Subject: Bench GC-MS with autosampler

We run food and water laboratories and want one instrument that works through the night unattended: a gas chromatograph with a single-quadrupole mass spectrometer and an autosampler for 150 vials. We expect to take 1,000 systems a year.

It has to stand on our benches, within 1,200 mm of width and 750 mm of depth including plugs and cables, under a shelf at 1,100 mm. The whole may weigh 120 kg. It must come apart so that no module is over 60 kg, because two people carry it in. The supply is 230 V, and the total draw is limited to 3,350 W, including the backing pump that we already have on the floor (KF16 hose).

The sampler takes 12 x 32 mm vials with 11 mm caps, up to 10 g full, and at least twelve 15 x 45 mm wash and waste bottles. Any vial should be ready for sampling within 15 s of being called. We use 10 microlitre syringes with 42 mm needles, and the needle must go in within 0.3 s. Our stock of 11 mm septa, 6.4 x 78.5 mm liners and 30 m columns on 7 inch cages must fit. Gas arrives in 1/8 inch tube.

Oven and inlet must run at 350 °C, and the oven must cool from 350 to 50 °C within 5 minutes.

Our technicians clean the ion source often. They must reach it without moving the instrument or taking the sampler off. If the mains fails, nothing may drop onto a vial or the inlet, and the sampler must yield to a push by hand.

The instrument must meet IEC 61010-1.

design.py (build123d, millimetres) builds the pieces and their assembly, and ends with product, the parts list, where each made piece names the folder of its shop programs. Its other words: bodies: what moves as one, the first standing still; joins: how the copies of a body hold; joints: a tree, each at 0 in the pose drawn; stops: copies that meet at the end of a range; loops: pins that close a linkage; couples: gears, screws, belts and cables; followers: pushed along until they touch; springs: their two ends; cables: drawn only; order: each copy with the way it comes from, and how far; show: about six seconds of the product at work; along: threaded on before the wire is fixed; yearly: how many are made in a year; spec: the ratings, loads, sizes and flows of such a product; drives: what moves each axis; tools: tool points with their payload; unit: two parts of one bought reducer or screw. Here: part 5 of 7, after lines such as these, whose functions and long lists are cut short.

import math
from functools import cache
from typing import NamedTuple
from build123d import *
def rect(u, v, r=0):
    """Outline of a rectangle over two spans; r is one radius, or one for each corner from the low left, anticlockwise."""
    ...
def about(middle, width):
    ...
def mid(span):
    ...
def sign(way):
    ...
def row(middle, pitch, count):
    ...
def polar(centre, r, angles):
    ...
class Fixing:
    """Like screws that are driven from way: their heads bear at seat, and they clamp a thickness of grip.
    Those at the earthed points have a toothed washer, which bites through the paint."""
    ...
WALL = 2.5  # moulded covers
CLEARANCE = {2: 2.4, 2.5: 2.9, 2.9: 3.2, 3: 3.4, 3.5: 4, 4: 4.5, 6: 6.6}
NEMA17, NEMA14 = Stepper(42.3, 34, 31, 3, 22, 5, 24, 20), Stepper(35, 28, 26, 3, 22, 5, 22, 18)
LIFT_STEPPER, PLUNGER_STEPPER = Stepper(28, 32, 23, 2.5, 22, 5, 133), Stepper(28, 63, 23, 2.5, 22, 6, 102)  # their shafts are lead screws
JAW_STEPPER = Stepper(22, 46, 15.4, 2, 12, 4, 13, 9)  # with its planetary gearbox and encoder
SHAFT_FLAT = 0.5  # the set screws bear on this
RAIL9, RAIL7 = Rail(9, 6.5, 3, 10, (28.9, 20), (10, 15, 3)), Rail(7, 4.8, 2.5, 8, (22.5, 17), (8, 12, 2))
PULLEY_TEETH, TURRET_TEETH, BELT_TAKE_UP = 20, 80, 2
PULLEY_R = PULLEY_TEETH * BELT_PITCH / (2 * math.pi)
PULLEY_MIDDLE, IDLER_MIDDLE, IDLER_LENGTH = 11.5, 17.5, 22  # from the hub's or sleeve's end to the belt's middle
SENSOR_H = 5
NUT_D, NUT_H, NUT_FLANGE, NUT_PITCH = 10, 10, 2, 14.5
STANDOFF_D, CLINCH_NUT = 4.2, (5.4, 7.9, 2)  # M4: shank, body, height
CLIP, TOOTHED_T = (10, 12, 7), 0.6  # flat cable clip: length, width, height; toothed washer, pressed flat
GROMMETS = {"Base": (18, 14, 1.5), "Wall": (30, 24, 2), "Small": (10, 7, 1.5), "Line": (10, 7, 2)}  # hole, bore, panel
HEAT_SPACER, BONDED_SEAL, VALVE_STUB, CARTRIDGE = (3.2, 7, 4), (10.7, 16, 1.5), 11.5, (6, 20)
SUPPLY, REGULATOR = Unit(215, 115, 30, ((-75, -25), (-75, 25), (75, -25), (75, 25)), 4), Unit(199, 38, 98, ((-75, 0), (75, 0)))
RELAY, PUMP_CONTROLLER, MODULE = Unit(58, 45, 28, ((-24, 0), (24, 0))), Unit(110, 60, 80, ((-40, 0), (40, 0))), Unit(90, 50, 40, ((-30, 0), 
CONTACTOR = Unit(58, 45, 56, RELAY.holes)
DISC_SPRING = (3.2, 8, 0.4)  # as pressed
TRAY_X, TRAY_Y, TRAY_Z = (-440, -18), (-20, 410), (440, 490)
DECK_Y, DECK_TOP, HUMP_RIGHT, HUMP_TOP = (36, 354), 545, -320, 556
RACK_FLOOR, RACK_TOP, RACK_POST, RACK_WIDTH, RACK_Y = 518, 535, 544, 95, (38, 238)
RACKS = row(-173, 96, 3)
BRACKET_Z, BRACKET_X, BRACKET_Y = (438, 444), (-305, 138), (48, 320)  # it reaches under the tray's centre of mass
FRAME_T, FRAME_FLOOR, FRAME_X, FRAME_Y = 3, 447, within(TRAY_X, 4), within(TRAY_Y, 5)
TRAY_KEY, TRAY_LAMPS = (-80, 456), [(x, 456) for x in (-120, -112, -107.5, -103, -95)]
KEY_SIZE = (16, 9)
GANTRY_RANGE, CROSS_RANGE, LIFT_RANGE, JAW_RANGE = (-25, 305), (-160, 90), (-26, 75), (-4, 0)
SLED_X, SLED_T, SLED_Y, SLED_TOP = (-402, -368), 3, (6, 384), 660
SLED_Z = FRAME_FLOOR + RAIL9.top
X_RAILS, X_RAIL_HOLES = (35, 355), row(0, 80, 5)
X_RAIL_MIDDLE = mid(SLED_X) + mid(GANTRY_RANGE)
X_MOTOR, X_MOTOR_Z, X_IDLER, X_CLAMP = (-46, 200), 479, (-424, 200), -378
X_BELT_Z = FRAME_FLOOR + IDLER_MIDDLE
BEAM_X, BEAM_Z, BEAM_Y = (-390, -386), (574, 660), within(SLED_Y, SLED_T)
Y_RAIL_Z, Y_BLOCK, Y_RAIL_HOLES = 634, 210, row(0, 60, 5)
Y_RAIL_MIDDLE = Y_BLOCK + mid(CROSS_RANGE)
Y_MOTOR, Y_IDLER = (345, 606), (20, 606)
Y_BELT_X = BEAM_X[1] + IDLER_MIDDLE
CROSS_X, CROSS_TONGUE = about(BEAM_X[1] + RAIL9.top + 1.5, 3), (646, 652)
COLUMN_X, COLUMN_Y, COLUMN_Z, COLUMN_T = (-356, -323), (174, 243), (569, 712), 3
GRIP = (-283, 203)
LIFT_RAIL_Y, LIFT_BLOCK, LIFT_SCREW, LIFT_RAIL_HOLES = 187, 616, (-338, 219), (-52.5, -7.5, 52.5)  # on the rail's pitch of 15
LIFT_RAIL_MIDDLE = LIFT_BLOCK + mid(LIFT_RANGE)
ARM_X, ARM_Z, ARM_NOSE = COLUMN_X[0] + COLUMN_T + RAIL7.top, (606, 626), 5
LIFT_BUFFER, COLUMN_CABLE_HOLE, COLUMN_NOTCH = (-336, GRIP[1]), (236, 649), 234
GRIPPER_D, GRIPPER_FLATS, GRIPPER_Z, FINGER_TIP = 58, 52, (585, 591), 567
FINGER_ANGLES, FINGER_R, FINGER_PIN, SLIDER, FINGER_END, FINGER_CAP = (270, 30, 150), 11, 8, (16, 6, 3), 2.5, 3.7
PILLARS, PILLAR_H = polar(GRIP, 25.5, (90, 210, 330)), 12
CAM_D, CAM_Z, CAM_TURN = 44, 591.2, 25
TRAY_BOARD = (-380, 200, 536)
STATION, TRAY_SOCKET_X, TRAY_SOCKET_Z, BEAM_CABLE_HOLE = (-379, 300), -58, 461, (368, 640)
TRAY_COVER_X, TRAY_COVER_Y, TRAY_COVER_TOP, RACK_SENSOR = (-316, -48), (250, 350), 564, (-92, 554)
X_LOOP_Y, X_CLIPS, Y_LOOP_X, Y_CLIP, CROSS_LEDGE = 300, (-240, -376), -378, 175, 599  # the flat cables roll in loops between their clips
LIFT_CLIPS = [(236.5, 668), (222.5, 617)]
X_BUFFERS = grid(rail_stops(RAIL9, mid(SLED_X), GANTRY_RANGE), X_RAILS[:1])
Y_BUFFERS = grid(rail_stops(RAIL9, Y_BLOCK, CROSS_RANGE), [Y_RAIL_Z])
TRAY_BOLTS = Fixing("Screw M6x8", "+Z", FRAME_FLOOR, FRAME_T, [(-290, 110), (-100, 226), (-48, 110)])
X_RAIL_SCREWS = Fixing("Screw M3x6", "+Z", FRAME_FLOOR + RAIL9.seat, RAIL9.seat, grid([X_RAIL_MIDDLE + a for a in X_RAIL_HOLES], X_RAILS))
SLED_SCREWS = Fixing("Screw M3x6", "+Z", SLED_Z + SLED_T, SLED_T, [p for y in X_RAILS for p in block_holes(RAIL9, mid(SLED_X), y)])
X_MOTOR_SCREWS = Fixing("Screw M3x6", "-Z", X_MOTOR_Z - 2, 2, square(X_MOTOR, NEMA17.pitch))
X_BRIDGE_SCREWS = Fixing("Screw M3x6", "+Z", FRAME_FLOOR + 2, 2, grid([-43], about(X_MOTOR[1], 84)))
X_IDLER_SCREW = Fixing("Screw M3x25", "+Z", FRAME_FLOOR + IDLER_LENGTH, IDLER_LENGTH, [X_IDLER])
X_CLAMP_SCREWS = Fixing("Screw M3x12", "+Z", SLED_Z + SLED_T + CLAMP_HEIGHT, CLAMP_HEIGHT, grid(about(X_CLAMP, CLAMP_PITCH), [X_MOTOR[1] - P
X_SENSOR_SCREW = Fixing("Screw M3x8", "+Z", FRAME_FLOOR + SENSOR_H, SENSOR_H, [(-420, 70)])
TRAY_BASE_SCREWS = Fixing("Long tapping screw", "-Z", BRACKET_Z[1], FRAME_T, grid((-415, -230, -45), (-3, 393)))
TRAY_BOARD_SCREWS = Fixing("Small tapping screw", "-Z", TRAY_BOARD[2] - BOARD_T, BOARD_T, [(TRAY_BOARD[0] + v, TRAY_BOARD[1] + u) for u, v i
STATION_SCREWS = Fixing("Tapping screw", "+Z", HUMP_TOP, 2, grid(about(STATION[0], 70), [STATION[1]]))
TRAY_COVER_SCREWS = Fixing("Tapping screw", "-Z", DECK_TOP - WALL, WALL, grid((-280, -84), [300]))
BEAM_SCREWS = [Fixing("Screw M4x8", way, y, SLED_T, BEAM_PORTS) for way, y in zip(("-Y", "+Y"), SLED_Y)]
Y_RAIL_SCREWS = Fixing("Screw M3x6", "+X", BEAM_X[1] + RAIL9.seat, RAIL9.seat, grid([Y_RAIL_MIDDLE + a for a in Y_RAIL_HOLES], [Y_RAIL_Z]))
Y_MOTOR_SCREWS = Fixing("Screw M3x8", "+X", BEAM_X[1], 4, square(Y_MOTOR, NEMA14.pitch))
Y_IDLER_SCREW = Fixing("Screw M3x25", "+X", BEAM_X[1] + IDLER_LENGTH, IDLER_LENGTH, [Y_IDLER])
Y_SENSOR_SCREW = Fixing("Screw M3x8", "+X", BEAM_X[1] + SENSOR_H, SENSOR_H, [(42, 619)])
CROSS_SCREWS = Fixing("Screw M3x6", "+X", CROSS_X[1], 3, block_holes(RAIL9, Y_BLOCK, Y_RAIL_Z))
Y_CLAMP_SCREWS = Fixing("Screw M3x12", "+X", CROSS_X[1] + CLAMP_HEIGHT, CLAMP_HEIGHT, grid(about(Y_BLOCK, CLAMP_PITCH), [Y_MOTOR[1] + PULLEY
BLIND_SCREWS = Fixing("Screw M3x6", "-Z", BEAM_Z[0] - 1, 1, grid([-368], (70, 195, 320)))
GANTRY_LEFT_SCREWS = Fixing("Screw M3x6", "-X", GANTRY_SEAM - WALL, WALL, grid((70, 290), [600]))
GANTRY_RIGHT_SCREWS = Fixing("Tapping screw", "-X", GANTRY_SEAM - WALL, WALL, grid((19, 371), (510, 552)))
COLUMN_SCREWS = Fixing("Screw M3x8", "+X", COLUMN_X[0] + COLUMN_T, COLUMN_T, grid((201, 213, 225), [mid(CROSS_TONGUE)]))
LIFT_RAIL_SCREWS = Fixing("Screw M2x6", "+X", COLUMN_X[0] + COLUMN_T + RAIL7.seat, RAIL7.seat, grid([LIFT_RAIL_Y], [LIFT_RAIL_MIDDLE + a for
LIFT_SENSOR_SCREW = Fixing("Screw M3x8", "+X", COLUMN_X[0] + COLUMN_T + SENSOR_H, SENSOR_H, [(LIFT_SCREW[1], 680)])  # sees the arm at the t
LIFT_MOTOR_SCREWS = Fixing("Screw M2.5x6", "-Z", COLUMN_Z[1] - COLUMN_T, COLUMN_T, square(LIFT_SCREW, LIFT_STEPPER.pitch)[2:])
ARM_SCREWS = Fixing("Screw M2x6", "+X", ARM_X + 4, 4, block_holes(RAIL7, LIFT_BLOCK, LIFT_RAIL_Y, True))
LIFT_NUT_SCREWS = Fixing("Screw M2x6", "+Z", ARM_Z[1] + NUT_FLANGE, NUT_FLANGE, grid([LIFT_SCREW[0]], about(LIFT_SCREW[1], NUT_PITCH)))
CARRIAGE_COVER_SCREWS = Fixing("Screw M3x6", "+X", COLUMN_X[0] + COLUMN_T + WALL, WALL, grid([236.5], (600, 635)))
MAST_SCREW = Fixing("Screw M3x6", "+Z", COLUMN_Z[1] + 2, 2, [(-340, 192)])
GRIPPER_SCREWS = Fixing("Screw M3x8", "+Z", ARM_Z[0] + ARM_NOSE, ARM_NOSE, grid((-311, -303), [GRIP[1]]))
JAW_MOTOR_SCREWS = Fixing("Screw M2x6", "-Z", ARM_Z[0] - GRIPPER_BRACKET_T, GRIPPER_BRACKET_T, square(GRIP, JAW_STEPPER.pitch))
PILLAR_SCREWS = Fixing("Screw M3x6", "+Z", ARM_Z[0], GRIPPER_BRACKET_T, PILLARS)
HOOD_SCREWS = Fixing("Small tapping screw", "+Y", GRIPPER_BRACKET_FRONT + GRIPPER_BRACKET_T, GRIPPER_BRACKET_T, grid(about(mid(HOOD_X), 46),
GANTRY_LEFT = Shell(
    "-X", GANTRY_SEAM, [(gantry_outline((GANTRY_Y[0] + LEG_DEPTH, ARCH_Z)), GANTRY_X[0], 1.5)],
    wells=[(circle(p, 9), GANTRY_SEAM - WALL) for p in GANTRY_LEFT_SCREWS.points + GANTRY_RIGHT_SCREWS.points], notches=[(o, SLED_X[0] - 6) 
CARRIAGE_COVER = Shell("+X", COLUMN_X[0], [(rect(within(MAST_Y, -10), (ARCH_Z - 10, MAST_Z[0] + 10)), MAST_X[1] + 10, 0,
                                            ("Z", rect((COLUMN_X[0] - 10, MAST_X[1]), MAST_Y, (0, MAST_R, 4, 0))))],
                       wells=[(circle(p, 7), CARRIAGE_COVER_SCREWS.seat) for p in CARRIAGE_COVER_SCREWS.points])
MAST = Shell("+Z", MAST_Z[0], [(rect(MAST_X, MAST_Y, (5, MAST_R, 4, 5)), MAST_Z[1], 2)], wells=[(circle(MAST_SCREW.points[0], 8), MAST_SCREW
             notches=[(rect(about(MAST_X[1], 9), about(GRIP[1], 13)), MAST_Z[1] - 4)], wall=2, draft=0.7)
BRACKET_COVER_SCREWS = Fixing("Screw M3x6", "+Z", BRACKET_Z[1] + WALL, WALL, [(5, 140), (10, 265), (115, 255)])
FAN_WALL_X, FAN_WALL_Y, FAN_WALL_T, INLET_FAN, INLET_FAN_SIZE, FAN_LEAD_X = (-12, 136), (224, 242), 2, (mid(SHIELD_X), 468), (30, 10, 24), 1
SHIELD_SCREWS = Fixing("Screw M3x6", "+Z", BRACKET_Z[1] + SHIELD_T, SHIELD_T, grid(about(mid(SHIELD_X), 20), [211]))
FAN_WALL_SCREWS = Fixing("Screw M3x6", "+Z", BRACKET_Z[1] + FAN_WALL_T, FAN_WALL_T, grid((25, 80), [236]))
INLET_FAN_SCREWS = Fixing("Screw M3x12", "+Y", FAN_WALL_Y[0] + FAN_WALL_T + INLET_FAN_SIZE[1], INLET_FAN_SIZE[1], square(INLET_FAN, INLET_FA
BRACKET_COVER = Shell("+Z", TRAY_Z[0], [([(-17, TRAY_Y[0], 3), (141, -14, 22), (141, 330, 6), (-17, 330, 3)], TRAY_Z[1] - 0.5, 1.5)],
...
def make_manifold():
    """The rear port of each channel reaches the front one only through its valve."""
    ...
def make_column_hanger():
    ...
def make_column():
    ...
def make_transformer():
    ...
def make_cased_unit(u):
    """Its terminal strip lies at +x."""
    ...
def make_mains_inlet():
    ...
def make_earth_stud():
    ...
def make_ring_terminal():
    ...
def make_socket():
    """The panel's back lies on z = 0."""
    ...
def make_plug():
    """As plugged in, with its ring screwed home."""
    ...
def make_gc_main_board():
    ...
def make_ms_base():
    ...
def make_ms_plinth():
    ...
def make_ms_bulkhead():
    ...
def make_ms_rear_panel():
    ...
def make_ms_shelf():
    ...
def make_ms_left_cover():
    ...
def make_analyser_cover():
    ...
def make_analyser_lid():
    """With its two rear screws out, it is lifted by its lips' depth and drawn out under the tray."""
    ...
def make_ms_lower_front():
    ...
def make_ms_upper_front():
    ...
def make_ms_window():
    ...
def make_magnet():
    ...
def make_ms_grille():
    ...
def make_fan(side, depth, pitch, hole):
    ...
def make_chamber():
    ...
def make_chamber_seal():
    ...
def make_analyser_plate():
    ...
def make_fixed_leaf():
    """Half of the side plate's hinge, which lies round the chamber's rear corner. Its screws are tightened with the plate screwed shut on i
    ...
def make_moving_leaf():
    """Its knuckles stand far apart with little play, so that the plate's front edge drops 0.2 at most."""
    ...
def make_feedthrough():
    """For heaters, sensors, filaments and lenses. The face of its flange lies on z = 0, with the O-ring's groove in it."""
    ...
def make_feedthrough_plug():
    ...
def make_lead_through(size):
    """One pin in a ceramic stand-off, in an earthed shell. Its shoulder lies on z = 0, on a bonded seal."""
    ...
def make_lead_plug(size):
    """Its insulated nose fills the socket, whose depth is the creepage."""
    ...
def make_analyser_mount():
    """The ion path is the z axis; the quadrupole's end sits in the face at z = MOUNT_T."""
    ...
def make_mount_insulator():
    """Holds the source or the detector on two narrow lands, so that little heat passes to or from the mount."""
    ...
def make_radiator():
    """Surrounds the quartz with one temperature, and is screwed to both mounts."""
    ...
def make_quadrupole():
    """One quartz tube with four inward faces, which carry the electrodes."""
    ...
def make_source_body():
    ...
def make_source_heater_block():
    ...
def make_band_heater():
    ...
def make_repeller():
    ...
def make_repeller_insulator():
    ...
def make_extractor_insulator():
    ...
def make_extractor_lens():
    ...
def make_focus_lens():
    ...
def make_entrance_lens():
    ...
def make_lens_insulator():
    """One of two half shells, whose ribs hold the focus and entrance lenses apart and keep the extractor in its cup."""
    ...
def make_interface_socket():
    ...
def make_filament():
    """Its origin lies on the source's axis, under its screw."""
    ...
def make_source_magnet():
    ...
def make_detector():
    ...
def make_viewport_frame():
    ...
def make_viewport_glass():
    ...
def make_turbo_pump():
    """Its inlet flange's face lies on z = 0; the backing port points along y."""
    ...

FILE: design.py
def make_turbo_rotor():
    with BuildPart() as rotor:
        turned([(0, -149.9), (8, -149.9), (8, -98), (22, -98), (22, -10), (8, -6), (0, -6)])
        for z in row(-52, 14, 6)[:-1]:
            rods("Z", [(0, 0)], 84, about(z, 2))  # the lower stages' blades
        with PolarLocations(31.5, 16):
            with Locations(Location((0, 0, -16), (40, 0, 0))):
                Box(20, 9, 1)
    return rotor.part


def make_line_collar():
    with BuildPart() as collar:
        turned([(WELL_D / 2, 1.5), (10.5, 1.5), (10.5, 0), (COLLAR_D / 2, 0), (COLLAR_D / 2, COLLAR_LENGTH - 2), (COLLAR_D / 2 - 2, COLLAR_LENGTH), (23.52, COLLAR_LENGTH), (23.52, COLLAR_LENGTH + 6),
                (22.9, COLLAR_LENGTH + 7), (21, COLLAR_LENGTH + 7), (21, 8), (WELL_D / 2, 8)])
        holes("Z", [(y - LINE_AXIS[0], z - LINE_AXIS[1]) for y, z in COLLAR_SCREWS.points], CLEARANCE[4], (0, 8))
    return collar.part


def make_line_well():
    """The thin wall that holds the hot tube off the cold collar; the heater's nose reaches its floor."""
    r, length = WELL_D / 2, WELL_X[1] - WELL_X[0]
    with BuildPart() as well:
        turned([(3, 0), (r - 0.5, 0), (r, 0.5), (r, length), (r - WELL_WALL, length), (r - WELL_WALL, 2), (3, 2)])
    return well.part


def make_line_tube():
    """Its tip is slim, so that the source's socket swings off it."""
    with BuildPart() as tube:
        turned([(1, 0), (2, 0), (2, 5), (3, 6), (3, LINE_X[1] - LINE_X[0]), (1, LINE_X[1] - LINE_X[0])])
    return tube.part


def make_line_heater():
    with BuildPart() as heater:
        turned(rect((3.03, 10), (0, LINE_HEATER_X[1] - LINE_HEATER_X[0])))
        turned(rect((3.03, LINE_NOSE_D / 2), (WELL_X[0] + 2 - LINE_HEATER_X[0], LINE_HEATER_X[2] - LINE_HEATER_X[0])))
        holes("Y", [(0, 28)], 3, (0, 10))
    return heater.part


@cache
def make_column_nut():
    """Its ferrule seals the column in the mouth of the inlet or of the transfer line."""
    with BuildPart() as nut:
        with BuildSketch():
            RegularPolygon(5, 6, major_radius=False)
        extrude(amount=14)
        holes("Z", [(0, 0)], 6, (0, 8))
        holes("Z", [(0, 0)], 0.5, (0, 14))
    return nut.part


def make_line_jacket():
    r, length = JACKET_D / 2, JACKET_END - CHAMBER_X[1] - COLLAR_LENGTH
    with BuildPart() as jacket:
        turned(rect((r - 2, r), (0, length)))
        for seat in ((0, 8), (length - 8, length)):
            holes("Z", [(0, 0)], JACKET_D - 3, seat)
        holes("Y", [(0, LINE_LEAD_X - CHAMBER_X[1] - COLLAR_LENGTH)], GROMMETS["Line"][0], (-r, 0))  # for the heater's cable
    return jacket.part


def make_line_cap():
    with BuildPart() as cap:
        turned([(6.5, -4), (22.9, -4), (23.52, -3), (23.52, 0), (JACKET_D / 2, 0), (JACKET_D / 2, 1.5), (JACKET_D / 2 - 0.5, 2), (6.5, 2)])
    return cap.part


def make_ms_main_board():
    return make_board(MS_BOARD_SIZE, tuple(MS_BOARD_HOLES))


def make_side_board():
    return make_board(MS_BOARD_SIZE, tuple(SIDE_BOARD_HOLES))


# ---------------------------------------------------------------- places
DATUM = Location()
X_DRIVE, Y_DRIVE = place((*X_MOTOR, X_MOTOR_Z), "-Z"), place((BEAM_X[0], *Y_MOTOR), "+X")

Z_DRIVE, TURRET_DRIVE = place((SIDE_PLATE_X[0], *Z_MOTOR), "+X"), place((*TURRET_MOTOR, TOWER_FOOT_Z[1]), "-Z")
FLAP_DRIVE, LIFT_DRIVE = place((*FLAP_AXIS, DECK_Z), "-Z"), place((*LIFT_SCREW, COLUMN_Z[1]), "-Z")
JAW_DRIVE, PLUNGER_DRIVE = place((*GRIP, ARM_Z[0]), "-Z"), place((*PLUNGER_SCREW, CARRIAGE_Z[1]), "-Z")
PULLEYS = [place((*X_MOTOR, X_BELT_Z + PULLEY_MIDDLE), "-Z", "-X"), place((Y_BELT_X - PULLEY_MIDDLE, *Y_MOTOR), "+X", "+Z"),
           place((Z_BELT_X - PULLEY_MIDDLE, *Z_MOTOR), "+X", "-Y"), place((*TURRET_MOTOR, TURRET_BELT_Z + PULLEY_MIDDLE), "-Z", "-X")]
TURRET_PULLEY = place((*TURRET, TURRET_BELT_Z + PULLEY_MIDDLE), "-Z", "-X")
ROTORS = [Location(drive.position, pulley.orientation) for drive, pulley in zip((X_DRIVE, Y_DRIVE, Z_DRIVE, TURRET_DRIVE), PULLEYS)]  # each with its flat under the set screw
CLIPS = [place((X_CLIPS[0], X_LOOP_Y, FRAME_FLOOR)), place((X_CLIPS[1], X_LOOP_Y, SLED_Z + SLED_T)), place((Y_LOOP_X, Y_CLIP, BEAM_Z[0] + 3), "+Z", "+Y"), place((Y_LOOP_X, Y_BLOCK, CROSS_LEDGE), "-Z", "+Y"),
         place((COLUMN_X[0] + COLUMN_T, *LIFT_CLIPS[0]), "+X", "+Z"), place((ARM_X + 14, *LIFT_CLIPS[1]), "+X", "+Z"),
         place((SIDE_PLATE_X[1], *Z_CLIPS[0]), "+X", "+Z"), place((PLUNGER_SCREW[0] - PLUNGER_STEPPER.side / 2, *Z_CLIPS[1]), "-X", "+Z")]
IDLERS = [place((*X_IDLER, FRAME_FLOOR)), place((BEAM_X[1], *Y_IDLER), "+X"), place((SIDE_PLATE_X[1], *Z_IDLER), "+X")]
CLAMPS = [place((X_CLAMP, X_MOTOR[1] - PULLEY_R, SLED_Z + SLED_T)), place((CROSS_X[1], Y_BLOCK, Y_MOTOR[1] + PULLEY_R), "+X", "-Y"),
          place((CARRIAGE_X[0], Z_MOTOR[0] - PULLEY_R, Z_CLAMP), "-X", "+Z")]
BUFFERS = [*[place((*p, FRAME_FLOOR)) for p in X_BUFFERS], *[place((BEAM_X[1], *p), "+X") for p in Y_BUFFERS],
           place((*LIFT_BUFFER, COLUMN_Z[0] + COLUMN_T)), place((*LIFT_BUFFER, COLUMN_Z[1] - COLUMN_T), "-Z"),
           *[place((x, SPINE_Y[0], z), "-Y") for x, z in Z_BUFFERS], place((PLUNGER_BUFFER[0], HOLDER_Y[1], PLUNGER_BUFFER[1]), "-Y")]
SENSORS = [place(spot(f.way, *p, f.seat - sign(f.way) * SENSOR_H), f.way, x)
           for f, x in ((X_SENSOR_SCREW, "+X"), (Y_SENSOR_SCREW, "+Y"), (LIFT_SENSOR_SCREW, "+Z"), (TURRET_SENSOR_SCREW, "+Y"), (Z_SENSOR_SCREW, "+Z")) for p in f.points]
FINGERS = [Location((*polar(GRIP, FINGER_R, [a])[0], GRIPPER_Z[1] - SLIDER[2]), a) for a in FINGER_ANGLES]
TURRET_SPAN = Vector(TURRET_MOTOR) - Vector(TURRET)
CAM, FAN_HUB = place((*GRIP, CAM_Z)), place((OVEN_AXIS[0], FAN_Y, OVEN_AXIS[1]), "-Y")
FAN_MOTOR = place((OVEN_AXIS[0], OVEN_BACK + STEEL, OVEN_AXIS[1]), "-Y")
SOURCE = place((ANALYSER[0], SOURCE_Y, ANALYSER[1]), "+Y")
MOUNTS = [place((ANALYSER[0], y, ANALYSER[1]), way) for y, way in zip(MOUNT_Y, ("+Y", "-Y"))]
GC_BOARD_AT, MS_BOARD_AT = place((MID_WALL[0] + 8, *GC_BOARD), "+X"), place((*MS_BOARD, UNDER + 8), "+Z", "+Y")
SIDE_BOARD_AT, TRAY_BOARD_AT, TOWER_BOARD_AT = place((SIDE_PLATE_FACE - PILLAR_H, *SIDE_BOARD), "-X"), place(TRAY_BOARD, "-Z", "+Y"), place(TOWER_BOARD, "-X", "+Z")
GC_SUPPLY_AT, MS_SUPPLY_AT = [place((*p, BASE_Z), "+Z", "+Y") for p in (GC_SUPPLY, MS_SUPPLY)]
GC_INLET, MS_INLET = [place((x, BACK, z), "+Y") for x, z in (GC_MAINS, MS_MAINS)]
RELAY_AT, CONTACTOR_AT = [place((MID_WALL[1], *p), "+X") for p in (OVEN_RELAY, OVEN_CONTACTOR)]
PUMP_DRIVE_AT, HIGH_VOLTAGE_AT = place((*PUMP_DRIVE, BASE_Z), "+Z", "-Y"), place((*HIGH_VOLTAGE, SHELF_Z), "+Z", "-X")
FLAPS = [Location((*FLAP_AXIS, z), FLAP_SEAT) * place((0, 3, 0), "+Y") for _, z in DUCTS]
OVEN_SENSOR_AT, UNIONS = place((OVEN_SENSOR[0], OVEN_BACK + STEEL, OVEN_SENSOR[1]), "+Y"), [place((x, BACK - STEEL, z), "+Y") for x, z in VENT_PORTS]
RADIATOR_AT = MOUNTS[0] * Pos(0, 0, MOUNT_T)
RF_AT, SOURCE_SUPPLY_AT = [place((x, MS_RIM + STEEL, z), "+Y", "+Z") for x, z in ANALYSER_UNITS]
INLET_BLOCK_AT, QUAD_HEATER_AT = place((*NEEDLE, INLET_BLOCK_Z[0])), RADIATOR_AT * place((QUAD_HEATER_X, CARTRIDGE[1] / 2, RADIATOR_LENGTH / 2), "-Y")
LINE_HEATER_AT, FEEDTHROUGH_AT = place((LINE_HEATER_X[0], *LINE_AXIS), "+X"), place((SIDE_PLATE_FACE, *FEEDTHROUGH), "-X")
*COAXIAL_AT, DYNODE_AT = [place((SIDE_PLATE_FACE - BONDED_SEAL[2], *p), "-X") for p in (*RF_PORTS, *DETECTOR_PORTS, DYNODE_PORT)]
VALVE_SEATS = [(x, MANIFOLD[1], DECK_Z + MANIFOLD_H) for x in GAS_PORTS] + [(*p, CHAMBER_Z[1]) for p in CHAMBER_PORTS]
VALVES = [place(p) * Pos(0, 0, BONDED_SEAL[2]) for p in VALVE_SEATS]
SOCKETS = [place((x, BACK - STEEL, z), "+Y") for x, z in SAMPLER_SOCKETS + HOST_SOCKETS]
STUDS = [place((x, BACK, z), "-Y") for x, z in EARTH_STUDS]
BASE_GROMMETS = [at for hole, key, y in ((BASE_CABLE_HOLE, POWER_KEY, PLINTH_Y), (MS_CABLE_HOLE, MS_KEY, MS_RIM)) for at in (place((*hole, BASE_Z)), place((key[0], y, KEY_LEADS_Z), "-Y"))]
CORD_GRIPS = [place((TRAY_SOCKET_X, FRAME_Y[1], TRAY_SOCKET_Z), "+Y"), place((TOWER_CABLE_HOLE[0], TOWER_BACK, TOWER_CABLE_HOLE[1]), "+Y"), place((MS_X[1], *LINE_PLUG), "+X")]
PIVOT_WASHER = SYRINGE_DOOR_Z[0] - SIDE_PLATE_Z[0] - 3 + 0.8


def on_line(x):
    return place((x, *LINE_AXIS), "+X")


def on_needle(z):
    return place((*NEEDLE, z))


def gas_port(x, way):
    return place((x, MANIFOLD[1] + 20 * sign(way), DECK_Z + MANIFOLD_PORTS[way]), way)


def screws(name):
    return [place(spot(f.way, *p, f.seat + sign(f.way) * TOOTHED_T * (p in f.earthed)), f.way) * make_screw(name) for f in Fixing.every if f.screw == name for p in f.points]


if __name__ == "__main__":
    assembly = Compound(children=[
        DATUM * brushed(make_gc_base()),  # GC base-1
        *[place((*p, 0)) * make_foot() for p in GC_FEET.points + MS_FEET.points],  # Foot
        DATUM * make_gc_plinth(),  # GC plinth-1
        place((POWER_KEY[0], 1, POWER_KEY[1]), "-Y") * make_power_key(),  # GC power switch-1
        DATUM * make_oven_front(),  # Oven front-1
        DATUM * make_oven_mouth(),  # Oven mouth-1
        DATUM * make_oven_back(),  # Oven back-1
        DATUM * make_liner_roof(),  # Liner roof-1
        DATUM * make_liner_floor(),  # Liner floor-1
        DATUM * make_liner_back(),  # Liner back-1
        DATUM * make_oven_insulation(),  # Oven insulation-1
        DATUM * make_shroud(),  # Shroud-1
        DATUM * make_intake_hood(),  # Intake hood-1
        OVEN_SENSOR_AT * make_oven_sensor(),  # Oven sensor-1
        *[place((x, SHROUD_Y + LINER_T, z), "+Y") * make_shroud_post() for x, z in SHROUD_SCREWS.points],  # Shroud post
        place((HEATER_LEADS[0], OVEN_BACK + STEEL, HEATER_LEADS[1]), "+Y") * make_lead_bush(),  # Lead bush-1
        place((OVEN_AXIS[0], SHROUD_Y + LINER_T, OVEN_AXIS[1]), "+Y") * make_oven_heater(),  # Oven heater-1
        FAN_HUB * Pos(0, 0, -STEEL) * make_fan_wheel(),  # Fan wheel-1
        FAN_HUB * make_fan_hub(),  # Fan hub-1
        FAN_HUB * Pos(0, 0, FAN_HUB_LENGTH) * make_nut(6, 10, 6),  # Fan nut-1
        FAN_MOTOR * make_fan_motor(),  # Fan motor-1
        FAN_MOTOR * make_fan_rotor(),  # Fan motor rotor-1
        place((DUCTS[0][0], DUCT_Y[0], DUCTS[0][1]), "+Y") * brushed(make_duct(DUCT_Y[0])),  # Intake duct-1
        place((DUCTS[1][0], DUCT_Y[1], DUCTS[1][1]), "+Y") * brushed(make_duct(DUCT_Y[1])),  # Exhaust duct-1
        *[place((x, BACK - STEEL, z), "-Y") * make_duct_flange() for x, z in DUCTS],  # Duct flange
        *[place((x, BACK, z), "+Y") * make_duct_guard() for x, z in DUCTS],  # Duct guard
        place((DUCTS[1][0], OVEN_BACK + STEEL, DUCTS[1][1]), "+Y") * make_duct_insulation(),  # Duct insulation-1
        Location((*FLAP_AXIS, FLAP_SHAFT_Z[0]), FLAP_SEAT) * make_flap_shaft(),  # Flap shaft-1
        *[at * make_flap() for at in FLAPS],  # Flap
        *[at * Pos(0, y, STEEL) * make_screw("Screw M3x6") for at in FLAPS for y in FLAP_HOLES],  # Flap screw
        place((*FLAP_AXIS, FLAP_SHAFT_Z[1] - 10)) * make_coupling(),  # Shaft coupling-1
        DATUM * make_mid_wall(),  # Mid wall-1
        DATUM * make_deck(),  # Oven deck-1
        *[place((*p, OVEN_Z[1]), "-Z") * make_clinch_nut() for p in BRACKET_SEATS],  # Clinch nut
        *[place((*p, DECK_Z)) * make_ring(4.3, 8, BRACKET_Z[0] - DECK_Z) for p in BRACKET_SEATS],  # Bracket spacer
        place((*POST, DECK_Z)) * make_ring(8.4, 18, BRACKET_Z[0] - DECK_Z),  # Post spacer-1
        place((*POST, OVEN_Z[1]), "-Z") * make_post_nut(),  # Post nut-1
        DATUM * make_column_frame(),  # Fascia frame-1
        DATUM * brushed(make_gc_rear_panel()),  # GC rear panel-1
        DATUM * brushed(make_gc_left_panel()),  # GC left panel-1
        DATUM * brushed(make_gc_right_panel()),  # GC right panel-1
        DATUM * brushed(make_gas_cover()),  # Gas module cover-1
        DATUM * make_top_cover(),  # Top cover-1
        DATUM * make_inlet_cover(),  # Inlet cover-1
        DATUM * make_fascia(),  # Fascia-1
        Location((mid(FASCIA_X), *WEDGE_FOOT), (90 - WEDGE_LEAN, 0, 0)) * make_touchscreen(),  # Touchscreen-1
        DATUM * make_status_bar(),  # Status light-1
        DATUM * make_door_frame(),  # Door frame-1
        DATUM * make_door_plate(),  # Door plate-1
        DATUM * make_door_skin(),  # Door skin-1
        DATUM * make_door_insulation(),  # Door insulation-1
        DATUM * make_door_liner(),  # Door liner-1
        *[place((x, DOOR_BACK + DOOR_LINER_SHOULDER, z), "+Y") * make_shoulder_screw(DOOR_LINER_SHOULDER) for x, z in DOOR_LINER_POSTS],  # Liner screw
        DATUM * make_door_seal(),  # Door seal-1
        *[Pos(0, 0, z) * make_hinge_block() for z in (OVEN_Z[0], OVEN_Z[1] - HINGE_T)],  # Hinge block
        *[place((*DOOR_HINGE, z), way) * make_dowel(8, 12) for z, way in zip(OVEN_Z, ("+Z", "-Z"))],  # Hinge pin
        *[place((*DOOR_STOP, z), way) * make_dowel(6, 12) for z, way in zip(OVEN_Z, ("+Z", "-Z"))],  # Stop pin
        place((*DOOR_HINGE, OVEN_Z[0] + HINGE_T)) * make_ring(8.4, 14, 1),  # Hinge washer-1
        DATUM * make_latch(),  # Door latch-1
        DATUM * make_latch_button(),  # Latch button-1
        DATUM * make_latch_pawl(),  # Latch pawl-1
        *[place((x, DOOR_BACK + 0.1, z), "+Y") * make_shoulder_screw(SHOULDER) for x, z in LATCH_GUIDES],  # Shoulder screw
        *[place((x, MOUTH_Y[1], z), "+Y") * make_shoulder_screw(SHOULDER) for x, z in MOUTH_POSTS],  # Shoulder screw
        *[place((x, LATCH_BACK - LATCH_T, z), "-Y") * make_nut(3, 5.5, 1.5) for x, z in LATCH_GUIDES],  # Latch nut
        place((DOOR_SWITCH[0], OVEN_FRONT, DOOR_SWITCH[1]), "-Y") * make_door_switch(),  # Oven door switch-1
        on_needle(INLET_FLANGE) * make_inlet_body(),  # Inlet body-1
        on_needle(INLET_FLANGE) * make_inlet_flange(),  # Inlet flange-1
        on_needle(INLET_FLANGE) * make_inlet_cap(),  # Inlet top insulation-1
        *[place((*p, DECK_Z)) * make_ring(*HEAT_SPACER[:2], INLET_FLANGE - DECK_Z) for p in INLET_SCREWS.points],  # Inlet spacer
        on_needle(DECK_Z) * make_inlet_insulation(),  # Inlet insulation-1
        on_needle(INLET_Z[1]) * make_inlet_insert(),  # Inlet insert-1
        on_needle(INSERT_NUT_Z) * make_insert_nut(),  # Insert nut-1
        *[place((CHAMBER_X[0], *p), "+X") * make_ring(*HEAT_SPACER) for f in MOUNT_SCREWS for p in f.points],  # Ceramic spacer
        *[place((MOUNT_SCREWS[1].seat, *p), "-X") * make_ring(*DISC_SPRING) for p in MOUNT_SCREWS[1].points],  # Disc spring
        on_needle(INLET_Z[0]) * make_ring(*INLET_LINER),  # Inlet liner-1
        on_needle(INLET_Z[1] - 0.62) * make_o_ring(6.1, 1.5),  # Liner O-ring-1
        on_needle(SEPTUM_Z) * make_septum(),  # Septum-1
        on_needle(SEPTUM_NUT_Z) * make_septum_nut(),  # Septum nut-1
        on_needle(INLET_Z[0] - 1.5) * make_gold_seal(),  # Gold seal-1
        on_needle(REDUCER[0]) * make_reducing_nut(),  # Reducing nut-1
        INLET_BLOCK_AT * make_inlet_heater_block(),  # Inlet heater block-1
        *[at * make_cartridge() for at in (*[INLET_BLOCK_AT * Pos(*p) for p in INLET_HEATERS], QUAD_HEATER_AT)],  # Cartridge heater
        place((*MANIFOLD, DECK_Z)) * make_manifold(),  # Gas manifold-1
        *[at * make_valve(19, 26, VALVE_NOSE) for at in VALVES[:3]],  # Proportional valve
        *[at * Pos(0, 0, VALVE_RING - VALVE_STUB - VALVE_NOSE) * make_o_ring(4.4, 1) for at in VALVES[:3]],  # Valve O-ring
        *[place(p) * make_ring(*BONDED_SEAL) for p in VALVE_SEATS],  # Bonded seal
        *[at * Pos(0, 0, -BONDED_SEAL[2]) * make_ring(*BONDED_SEAL) for at in COAXIAL_AT],  # Bonded seal
        *[gas_port(x, way) * make_fitting() for way, xs in (("-Y", GAS_PORTS[:2]), ("+Y", GAS_PORTS[::2])) for x in xs],  # Gas fitting
        *[at * make_vent_union() for at in UNIONS],  # Vent union
        *[at * Pos(0, 0, STEEL) * make_nut(UNION_D, 13, 4) for at in UNIONS],  # Union nut
        gas_port(GAS_PORTS[1], "+Y") * make_fitting(3.2),  # Supply fitting-1
        gas_port(GAS_PORTS[2], "-Y") * make_vent_trap(),  # Vent trap-1
        DATUM * make_column_hanger(),  # Column hanger-1
        place((OVEN_AXIS[0], COLUMN_CAGE[0], HANGER_Z - math.sqrt(CAGE_R ** 2 - 8 ** 2)), "+Y") * make_column(),  # Capillary column-1
        GC_BOARD_AT * make_gc_main_board(),  # GC main board-1
        *[place((MID_WALL[0], *p), "+X") * make_ring(3, STANDOFF_D, 8) for p in GC_BOARD_SCREWS.points],  # Standoff
        *[place((*p, UNDER)) * make_ring(3, STANDOFF_D, 8) for p in MS_BOARD_SCREWS.points],  # Standoff
        place((*TRANSFORMER, BASE_Z)) * make_transformer(),  # Transformer-1
        GC_SUPPLY_AT * make_cased_unit(REGULATOR),  # DC regulator-1
        MS_SUPPLY_AT * make_cased_unit(SUPPLY),  # Power supply-1
        RELAY_AT * make_cased_unit(RELAY),  # Oven relay-1
        CONTACTOR_AT * make_cased_unit(CONTACTOR),  # Oven contactor-1
        *[at * make_mains_inlet() for at in (GC_INLET, MS_INLET)],  # Mains inlet
        *[at * make_earth_stud() for at in STUDS],  # Earth stud
        *[at * Pos(0, 0, STEEL) * make_ring_terminal() for at in STUDS],  # Ring terminal
        *[at * Pos(0, 0, STEEL + 0.8) * make_toothed_washer(4.3, 8) for at in STUDS],  # Earth washer
        *[at * Pos(0, 0, STEEL + 0.8 + TOOTHED_T) * make_nut(4, 7, 3.2) for at in STUDS],  # Earth nut
        *[place(spot(f.way, *p, f.seat), f.way) * make_toothed_washer(3.7, 7) for f in EARTHED for p in f.earthed],  # Bonding washer
        *[at * make_socket() for at in SOCKETS[:2]],  # Sampler socket
        *[at * make_socket() for at in SOCKETS[2:]],  # Host socket
        *[at * Pos(0, 0, STEEL) * make_nut(16, 18, 2) for at in SOCKETS],  # Socket nut
        *[at * make_plug() for at in SOCKETS[:2]],  # Sampler plug
        *[at * make_grommet(*GROMMETS["Base"]) for at in BASE_GROMMETS],  # Base grommet
        *[place((MID_WALL[1], *p), "+X") * make_grommet(*GROMMETS["Wall"]) for p in WALL_CABLE_HOLES[:2]],  # Wall grommet
        *[at * make_grommet(*GROMMETS["Small"]) for at in (*[place((MID_WALL[1], *p), "+X") for p in WALL_CABLE_HOLES[2:]], place((GAS_HOLE[0], BACK, GAS_HOLE[1]), "+Y"))],  # Small grommet
        place((LINE_LEAD_X, LINE_AXIS[0], LINE_AXIS[1] - JACKET_D / 2 + 0.2), "-Z") * make_grommet(*GROMMETS["Line"]),  # Line grommet-1
        *[at * make_cord_grip() for at in CORD_GRIPS],  # Cord grip

        DATUM * brushed(make_ms_base()),  # MS base-1
        DATUM * make_ms_plinth(),  # MS plinth-1
        place((MS_KEY[0], 1, MS_KEY[1]), "-Y") * make_key(21, 12, 14, WALL),  # MS power switch-1
        DATUM * make_ms_bulkhead(),  # MS bulkhead-1
        DATUM * brushed(make_ms_rear_panel()),  # MS rear panel-1
        DATUM * make_ms_shelf(),  # MS shelf-1
        DATUM * brushed(make_ms_left_cover()),  # MS left cover-1
        DATUM * brushed(make_analyser_cover()),  # Analyser cover-1
        DATUM * brushed(make_analyser_lid()),  # Analyser lid-1
        DATUM * make_ms_lower_front(),  # MS lower front-1
        DATUM * make_ms_upper_front(),  # MS upper front-1
        DATUM * make_ms_window(),  # MS window-1
        *[place((x, MS_RIM, z), "-Y") * make_magnet() for x, z in WINDOW_MAGNETS],  # Window magnet
        DATUM * make_ms_grille(),  # MS grille-1
        place((MS_FAN[0], MS_RIM + STEEL, MS_FAN[1]), "+Y") * make_fan(*MS_FAN_SIZE, 4.3),  # Cooling fan-1
        *[place((x, MS_RIM + STEEL + MS_FAN_SIZE[1], z), "+Y") * make_nut(4, 7, 5) for x, z in MS_FAN_SCREWS.points],  # Cooling fan nut
        DATUM * make_chamber(),  # Vacuum chamber-1
        DATUM * make_chamber_seal(),  # Chamber O-ring-1
        DATUM * make_analyser_plate(),  # Analyser plate-1
        DATUM * make_fixed_leaf(),  # Fixed hinge leaf-1
        DATUM * make_moving_leaf(),  # Moving hinge leaf-1
        FEEDTHROUGH_AT * make_feedthrough(),  # Feedthrough-1
        FEEDTHROUGH_AT * make_feedthrough_plug(),  # Feedthrough plug-1
        *[at * make_lead_through(COAXIAL) for at in COAXIAL_AT],  # Coaxial feedthrough

        *[at * make_lead_plug(COAXIAL) for at in COAXIAL_AT],  # Coaxial plug
        DYNODE_AT * make_lead_through(HIGH_TENSION),  # Dynode feedthrough-1
        DYNODE_AT * make_lead_plug(HIGH_TENSION),  # Dynode plug-1
        DYNODE_AT * Pos(0, 0, -BONDED_SEAL[2]) * make_ring(16.7, 24, BONDED_SEAL[2]),  # Dynode seal-1
        place((SIDE_PLATE_FACE - 0.75, *FEEDTHROUGH), "-X") * make_o_ring(34, 2),  # Feedthrough O-ring-1
        *[at * make_analyser_mount() for at in MOUNTS],  # Analyser mount
        *[at * make_mount_insulator() for at in MOUNTS],  # Mount insulator
        RADIATOR_AT * make_radiator(),  # Radiator-1
        MOUNTS[0] * Pos(0, 0, MOUNT_T - 8) * make_quadrupole(),  # Quadrupole-1
        SOURCE * make_source_body(),  # Source body-1
        SOURCE * Pos(0, 0, -8) * make_source_heater_block(),  # Source heater block-1
        SOURCE * Pos(0, 0, -8) * make_band_heater(),  # Source heater-1
        SOURCE * Pos(0, 0, 2) * make_repeller(),  # Repeller-1
        *[SOURCE * at * make_repeller_insulator() for at in (DATUM, place((0, 0, -8), "-Z"))],  # Repeller insulator
        SOURCE * Pos(0, 0, -12.4) * make_nut(3, 5.5, 2.4),  # Repeller nut-1
        SOURCE * Pos(0, 0, 16) * make_extractor_insulator(),  # Extractor insulator-1
        SOURCE * Pos(0, 0, 18) * make_extractor_lens(),  # Extractor lens-1
        *[SOURCE * Location((0, 0, 23), turn) * make_lens_insulator() for turn in (0, 180)],  # Lens insulator
        SOURCE * place((0, 0, 29), "-Z") * make_focus_lens(),  # Focus lens-1
        SOURCE * Pos(0, 0, 31) * make_entrance_lens(),  # Entrance lens-1
        SOURCE * place((SOURCE_D / 2, 0, 10), "+X") * make_interface_socket(),  # Interface socket-1
        *[place((*f.points[0], ANALYSER[1]), f.way, f.way[0] + "X") * make_filament() for f in FILAMENT_SCREWS],  # Filament
        DATUM * make_source_magnet(),  # Source magnet-1
        place((ANALYSER[0], MOUNT_Y[1], ANALYSER[1]), "+Y") * make_detector(),  # Detector-1
        place((VIEWPORT[0], CHAMBER_Y[0], VIEWPORT[1]), "-Y") * make_viewport_frame(),  # Viewport frame-1
        place((VIEWPORT[0], CHAMBER_Y[0] - 2, VIEWPORT[1]), "-Y") * make_viewport_glass(),  # Viewport glass-1
        place((VIEWPORT[0], CHAMBER_Y[0] - 1, VIEWPORT[1]), "-Y") * make_o_ring(65, 2.5),  # Viewport O-ring-1
        place((*PUMP, SHELF_Z)) * make_turbo_pump(),  # Turbo pump-1
        place((*PUMP, SHELF_Z)) * make_turbo_rotor(),  # Turbo pump rotor-1
        place((*PUMP, SHELF_Z - 1)) * make_o_ring(91, 2.5),  # Pump O-ring-1
        VALVES[3] * make_valve(26, 40),  # Calibrant valve-1
        VALVES[4] * make_valve(22, 20),  # Vent valve-1
        VALVES[5] * make_valve(36, 44),  # Vacuum gauge-1
        on_line(CHAMBER_X[1]) * make_line_collar(),  # Transfer line collar-1
        on_line(CHAMBER_X[1] + 0.75) * make_o_ring(16, 2),  # Transfer line O-ring-1
        on_line(WELL_X[0]) * make_line_well(),  # Transfer line well-1
        on_line(LINE_X[0]) * make_line_tube(),  # Transfer line tube-1
        LINE_HEATER_AT * make_line_heater(),  # Transfer line heater-1
        on_line(LINE_X[1] - 8) * make_column_nut(),  # Column nut-1
        place((*NEEDLE, REDUCER[0] - COLUMN_NIPPLE + 8), "-Z") * make_column_nut(),  # Column nut-2
        on_line(LINE_LEAD_X + 8) * make_ring(20, JACKET_D - 4.4, 44),  # Transfer line insulation-1
        on_line(CHAMBER_X[1] + COLLAR_LENGTH) * make_line_jacket(),  # Transfer line jacket-1
        on_line(JACKET_END) * make_line_cap(),  # Transfer line cap-1
        MS_BOARD_AT * make_ms_main_board(),  # MS main board-1
        SIDE_BOARD_AT * make_side_board(),  # Side board-1
        PUMP_DRIVE_AT * make_cased_unit(PUMP_CONTROLLER),  # Pump controller-1
        HIGH_VOLTAGE_AT * make_cased_unit(MODULE),  # High voltage supply-1
        RF_AT * make_cased_unit(MODULE),  # RF amplifier-1
        SOURCE_SUPPLY_AT * make_cased_unit(MODULE),  # Source supply-1

        DATUM * make_tray_bracket(),  # Tray bracket-1
        DATUM * make_bracket_cover(),  # Bracket cover-1
        DATUM * make_inlet_shield(),  # Inlet shield-1
        DATUM * make_inlet_fan_wall(),  # Inlet fan wall-1
        place((INLET_FAN[0], FAN_WALL_Y[0] + FAN_WALL_T, INLET_FAN[1]), "+Y") * make_fan(*INLET_FAN_SIZE, 3.2),  # Inlet fan-1
        DATUM * make_tray_frame(),  # Tray frame-1
        DATUM * make_tray_base(),  # Tray base-1
        DATUM * make_station_cover(),  # Station cover-1
        DATUM * make_tray_cover(),  # Tray cover-1
        place((RACK_SENSOR[0], TRAY_COVER_Y[0], DECK_TOP)) * make_rack_sensor(),  # Vial sensor-1
        place((TRAY_KEY[0], TRAY_Y[0], TRAY_KEY[1]), "-Y") * make_key(*KEY_SIZE, 12, WALL + 0.4),  # Park key-1
        *[place((x, y, z), "-Y") * make_lamp(5) for y, lamps in ((TRAY_Y[0], TRAY_LAMPS[::4]), (HOUSING_FRONT, TOWER_LAMPS[::4])) for x, z in lamps],  # Button
        place((MS_LAMP[0], 1, MS_LAMP[1]), "-Y") * make_square_lamp(6),  # Power lamp-1
        *[place((x, y, z), "-Y") * make_lamp(3) for y, lamps in ((TRAY_Y[0], TRAY_LAMPS[1:4]), (HOUSING_FRONT, TOWER_LAMPS[1:4])) for x, z in lamps],  # Status lamp
        *[place((x, mid(RACK_Y), RACK_FLOOR)) * make_rack() for x in RACKS],  # Rack
        *[place((x, RACK_Y[0] + 4.65, RACK_TOP), "-Y") * make_rack_label() for x in RACKS],  # Rack label
        TRAY_BOARD_AT * make_motion_board(),  # Motion board-1
        *[place((X_RAIL_MIDDLE, y, FRAME_FLOOR)) * make_rail(RAIL9, GANTRY_RANGE, tuple(X_RAIL_HOLES)) for y in X_RAILS],  # Gantry rail
        *[place((mid(SLED_X), y, FRAME_FLOOR)) * make_rail_block(RAIL9) for y in X_RAILS],  # Gantry block
        DATUM * make_sled(),  # Gantry sled-1
        DATUM * make_motor_bridge(),  # Motor bridge-1
        *[at * make_stepper_case(NEMA17) for at in (X_DRIVE, Z_DRIVE, FLAP_DRIVE)],  # Stepper 17
        *[at * make_stepper_rotor(NEMA17) for at in (*ROTORS[::2], FLAP_DRIVE)],  # Stepper 17 rotor
        *[at * make_stepper_case(NEMA14) for at in (Y_DRIVE, TURRET_DRIVE)],  # Stepper 14
        *[at * make_stepper_rotor(NEMA14) for at in ROTORS[1::2]],  # Stepper 14 rotor
        *[at * make_pulley(PULLEY_TEETH, 5) for at in PULLEYS],  # Pulley
        *[at * make_idler() for at in IDLERS],  # Idler
        *[at * make_idler_sleeve() for at in IDLERS],  # Idler sleeve
        *[at * make_belt_clamp() for at in CLAMPS],  # Belt clamp
        *[at * make_buffer() for at in BUFFERS],  # Buffer
        *[at * make_sensor() for at in SENSORS],  # Home sensor
        *[at * make_cable_clip() for at in CLIPS],  # Cable clip
        place((*X_IDLER, X_BELT_Z)) * make_belt(X_MOTOR[0] - X_IDLER[0]),  # Gantry belt-1
        DATUM * make_beam(),  # Beam-1
        DATUM * make_beam_blind(),  # Beam blind-1
        DATUM * make_gantry_left_cover(),  # Gantry left cover-1
        DATUM * make_gantry_right_cover(),  # Gantry right cover-1
        place((BEAM_X[1], Y_RAIL_MIDDLE, Y_RAIL_Z), "+X") * make_rail(RAIL9, CROSS_RANGE, tuple(Y_RAIL_HOLES)),  # Cross rail-1
        place((BEAM_X[1], Y_BLOCK, Y_RAIL_Z), "+X") * make_rail_block(RAIL9),  # Cross block-1
        place((Y_BELT_X, *Y_IDLER), "+X") * make_belt(Y_MOTOR[0] - Y_IDLER[0]),  # Cross belt-1
        DATUM * make_cross_carriage(),  # Cross carriage-1
        DATUM * make_lift_column(),  # Lift column-1
        DATUM * make_carriage_cover(),  # Carriage cover-1
        DATUM * make_mast(),  # Mast cover-1
        place((COLUMN_X[0] + COLUMN_T, LIFT_RAIL_Y, LIFT_RAIL_MIDDLE), "+X", "+Z") * make_rail(RAIL7, LIFT_RANGE, LIFT_RAIL_HOLES),  # Lift rail-1
        place((COLUMN_X[0] + COLUMN_T, LIFT_RAIL_Y, LIFT_BLOCK), "+X", "+Z") * make_rail_block(RAIL7),  # Lift block-1
        LIFT_DRIVE * make_stepper_case(LIFT_STEPPER),  # Lift motor-1
        LIFT_DRIVE * make_stepper_rotor(LIFT_STEPPER),  # Lift lead screw-1
        place((*LIFT_SCREW, ARM_Z[1] - NUT_H), "+Z", "+Y") * make_lead_nut(LIFT_STEPPER.shaft),  # Lift nut-1
        DATUM * make_lift_arm(),  # Lift arm-1
        DATUM * make_gripper_bracket(),  # Gripper bracket-1
        DATUM * make_hood(),  # Gripper hood-1
        JAW_DRIVE * make_stepper_case(JAW_STEPPER),  # Gripper motor-1
        JAW_DRIVE * make_stepper_rotor(JAW_STEPPER),  # Gripper motor shaft-1
        CAM * make_jaw_cam(),  # Gripper cam-1
        place((*GRIP, GRIPPER_Z[0])) * make_gripper_body(),  # Gripper body-1
        *[place((*p, GRIPPER_Z[1])) * make_pillar() for p in PILLARS],  # Pillar
        *[place((SIDE_PLATE_FACE, *p), "-X") * make_pillar() for p in SIDE_BOARD_SCREWS.points],  # Pillar
        *[at * make_finger() for at in FINGERS],  # Finger
        *[at * Pos(0, 0, FINGER_TIP - GRIPPER_Z[1] + SLIDER[2]) * make_finger_cap() for at in FINGERS],  # Finger cap

        place((*POST, BRACKET_Z[1])) * make_post(),  # Mounting post-1
        place((*STEADY_POST, BRACKET_Z[1])) * make_steady_post(),  # Steady post-1
        DATUM * make_tower_foot(),  # Tower foot-1
        DATUM * make_spine(),  # Spine-1
        DATUM * make_side_plate(),  # Tower side plate-1
        DATUM * make_tower_front(),  # Tower front shell-1
        DATUM * make_tower_rear(),  # Tower rear shell-1
        DATUM * make_syringe_door(),  # Syringe door-1
        DATUM * make_door_strike(),  # Door strike-1
        place((DOOR_CATCH[0], SPINE_Y[0], DOOR_CATCH[1]), "-Y", "+Z") * make_door_catch(),  # Door catch-1
        place((*DOOR_PIVOT, SIDE_PLATE_Z[0])) * make_dowel(3, 12),  # Dowel-1
        place((TURRET[0] + DRIVE_PIN[0], TURRET[1] + DRIVE_PIN[1], HUB_Z[0])) * make_dowel(3, 8),  # Drive pin-1
        place((*DOOR_PIVOT, SIDE_PLATE_Z[1] + PIVOT_SHOULDER)) * make_shoulder_screw(PIVOT_SHOULDER),  # Pivot screw-1
        place((*DOOR_PIVOT, SIDE_PLATE_Z[0] + 3)) * make_ring(3.1, 7, PIVOT_WASHER),  # Door spacer-1
        place((POST[0], POST[1] + POST_D / 2 + 26, POST_SCREW_Z), "+Y") * make_thumbscrew(4, 26),  # Post thumbscrew-1
        TOWER_BOARD_AT * make_motion_board(),  # Motion board-2
        *[place((SIDE_PLATE_X[1], *p), "-X") * make_ring(3, STANDOFF_D, 16) for p in TOWER_BOARD_SCREWS.points],  # Long standoff
        place((*TURRET, TOWER_FOOT_Z[1])) * make_bearing_housing(),  # Bearing housing-1
        *[place((*TURRET, z)) * make_ring(8, 10.6, 5) for z in TURRET_BEARINGS],  # Bearing inner ring
        *[place((*TURRET, z)) * make_ring(10.7, 16, 5) for z in TURRET_BEARINGS],  # Bearing outer ring
        place((*TURRET, HUB_Z[1])) * make_spindle(),  # Turret spindle-1
        TURRET_PULLEY * make_pulley(TURRET_TEETH, 8, 3),  # Turret pulley-1
        Location((*TURRET, TURRET_BELT_Z), math.degrees(math.atan2(TURRET_SPAN.Y, TURRET_SPAN.X))) * make_belt(TURRET_SPAN.length, (TURRET_TEETH, PULLEY_TEETH)),  # Turret belt-1
        DATUM * make_turret(),  # Turret-1
        DATUM * make_turret_dish(),  # Turret dish-1
        place((*TURRET, CAP_SEAT)) * make_turret_cap(),  # Turret cap-1
        place((*TURRET, TURRET_SCREW_Z)) * make_turret_screw(),  # Turret screw-1
        place((NEEDLE[0], SPINE_Y[0], Z_RAIL_MIDDLE), "-Y", "+Z") * make_rail(RAIL9, SYRINGE_RANGE, tuple(Z_RAIL_HOLES)),  # Syringe rail-1
        place((NEEDLE[0], SPINE_Y[0], Z_BLOCK), "-Y", "+Z") * make_rail_block(RAIL9),  # Syringe block-1
        place((Z_BELT_X, *Z_MOTOR), "+X", "+Z") * make_belt(Z_IDLER[1] - Z_MOTOR[1]),  # Syringe belt-1
        DATUM * make_syringe_carriage(),  # Syringe carriage-1
        place((BALANCER[0], SPINE_Y[0], BALANCER[1]), "-Y") * make_balancer(),  # Spring balancer-1
        place((BALANCER_EYE[0], CARRIAGE_Y, BALANCER_EYE[1]), "+Y", "+Z") * make_ring_terminal(),  # Balancer eye-1
        DATUM * make_barrel_guide(),  # Barrel guide-1
        DATUM * make_flange_holder(),  # Flange holder-1
        DATUM * make_flange_keeper(),  # Flange keeper-1
        on_needle(NEEDLE_TIP) * make_syringe(),  # Syringe-1
        on_needle(HOLDER_Z[1]) * make_plunger(),  # Syringe plunger-1
        *[place((NEEDLE[0] + r + 8, NEEDLE[1], z), "+X") * make_thumbscrew(3, 8) for r, z in ((BARREL_D / 2, HOLDER_Z[0] + 4), (3.5, mid(SLIDE_Z)))],  # Thumbscrew
        DATUM * make_needle_foot(),  # Needle foot-1
        *[place((*p, FOOT_Z[0])) * make_foot_rod() for p in FOOT_RODS],  # Foot rod
        *[place((*p, GUIDE_Z[1]), "+Z", "+Y") * make_e_clip() for p in FOOT_RODS],  # E-clip
        *[place((*p, FOOT_Z[1])) * make_foot_spring() for p in FOOT_RODS],  # Foot spring
        place((NEEDLE[0], HOLDER_Y[1], PLUNGER_RAIL_MIDDLE), "-Y", "+Z") * make_rail(RAIL7, PLUNGER_RANGE, PLUNGER_RAIL_HOLES),  # Plunger rail-1
        place((NEEDLE[0], HOLDER_Y[1], PLUNGER_BLOCK), "-Y", "+Z") * make_rail_block(RAIL7),  # Plunger block-1
        DATUM * make_plunger_slide(),  # Plunger slide-1
        PLUNGER_DRIVE * make_stepper_case(PLUNGER_STEPPER),  # Plunger motor-1
        PLUNGER_DRIVE * make_stepper_rotor(PLUNGER_STEPPER),  # Plunger lead screw-1
        place((*PLUNGER_SCREW, SLIDE_Z[0])) * make_lead_nut(PLUNGER_STEPPER.shaft),  # Plunger nut-1

        *[at * place((7.5 - SHAFT_FLAT, 0, 3.5), "+X") * make_set_screw(5) for at in PULLEYS],  # Set screw
        *[at * place((r + 5, 0, z), "+X") * make_set_screw(5) for at, r, z in ((TURRET_PULLEY, 4, 3.5), (CAM, 2 - SHAFT_FLAT, 6.5))],  # Set screw
        RADIATOR_AT * place((QUAD_HEATER_X + CARTRIDGE[0] / 2 + 5, 0, RADIATOR_LENGTH / 2), "+X") * make_set_screw(5),  # Stainless set screw-1
        SOURCE * place((-15.95, 0, 27), "-X") * make_set_screw(5),  # Stainless set screw-2
        LINE_HEATER_AT * place((0, 8, 28), "+Y") * make_set_screw(5),  # Stainless set screw-3
        *[INLET_BLOCK_AT * place((0, math.copysign(abs(y) + 6, y), CARTRIDGE[1] - 3), "+Y" if y > 0 else "-Y") * make_set_screw(3) for _, y in INLET_HEATERS],  # Short set screw
        *[at * place((SOURCE_D / 2 + 12, 0, 4), "+X") * make_set_screw(12) for at in MOUNTS],  # Long set screw
        *screws("Tapping screw"),  # Tapping screw
        *screws("Long tapping screw"),  # Long tapping screw
        *screws("Small tapping screw"),  # Small tapping screw
        *screws("Screw M2x6"),  # Screw M2x6
        *screws("Screw M2x12"),  # Screw M2x12
        *screws("Screw M2.5x6"),  # Screw M2.5x6
        *screws("Screw M3x6"),  # Screw M3x6
        *screws("Screw M3x8"),  # Screw M3x8
        *screws("Screw M3x12"),  # Screw M3x12
        *screws("Screw M3x25"),  # Screw M3x25
        *screws("Screw M3x30"),  # Screw M3x30
        *screws("Screw M4x5"),  # Screw M4x5
        *screws("Screw M4x8"),  # Screw M4x8
        *screws("Screw M4x16"),  # Screw M4x16
        *screws("Screw M4x20"),  # Screw M4x20
        *screws("Screw M4x35"),  # Screw M4x35
        *screws("Screw M6x8"),  # Screw M6x8
        *screws("Screw M6x16"),  # Screw M6x16
        *screws("Stainless screw M2x6"),  # Stainless screw M2x6
        *screws("Stainless screw M3x6"),  # Stainless screw M3x6
        *screws("Stainless screw M3x8"),  # Stainless screw M3x8
        *screws("Stainless screw M3x12"),  # Stainless screw M3x12
        *screws("Stainless screw M3x25"),  # Stainless screw M3x25
        *screws("Stainless screw M4x8"),  # Stainless screw M4x8
    ])
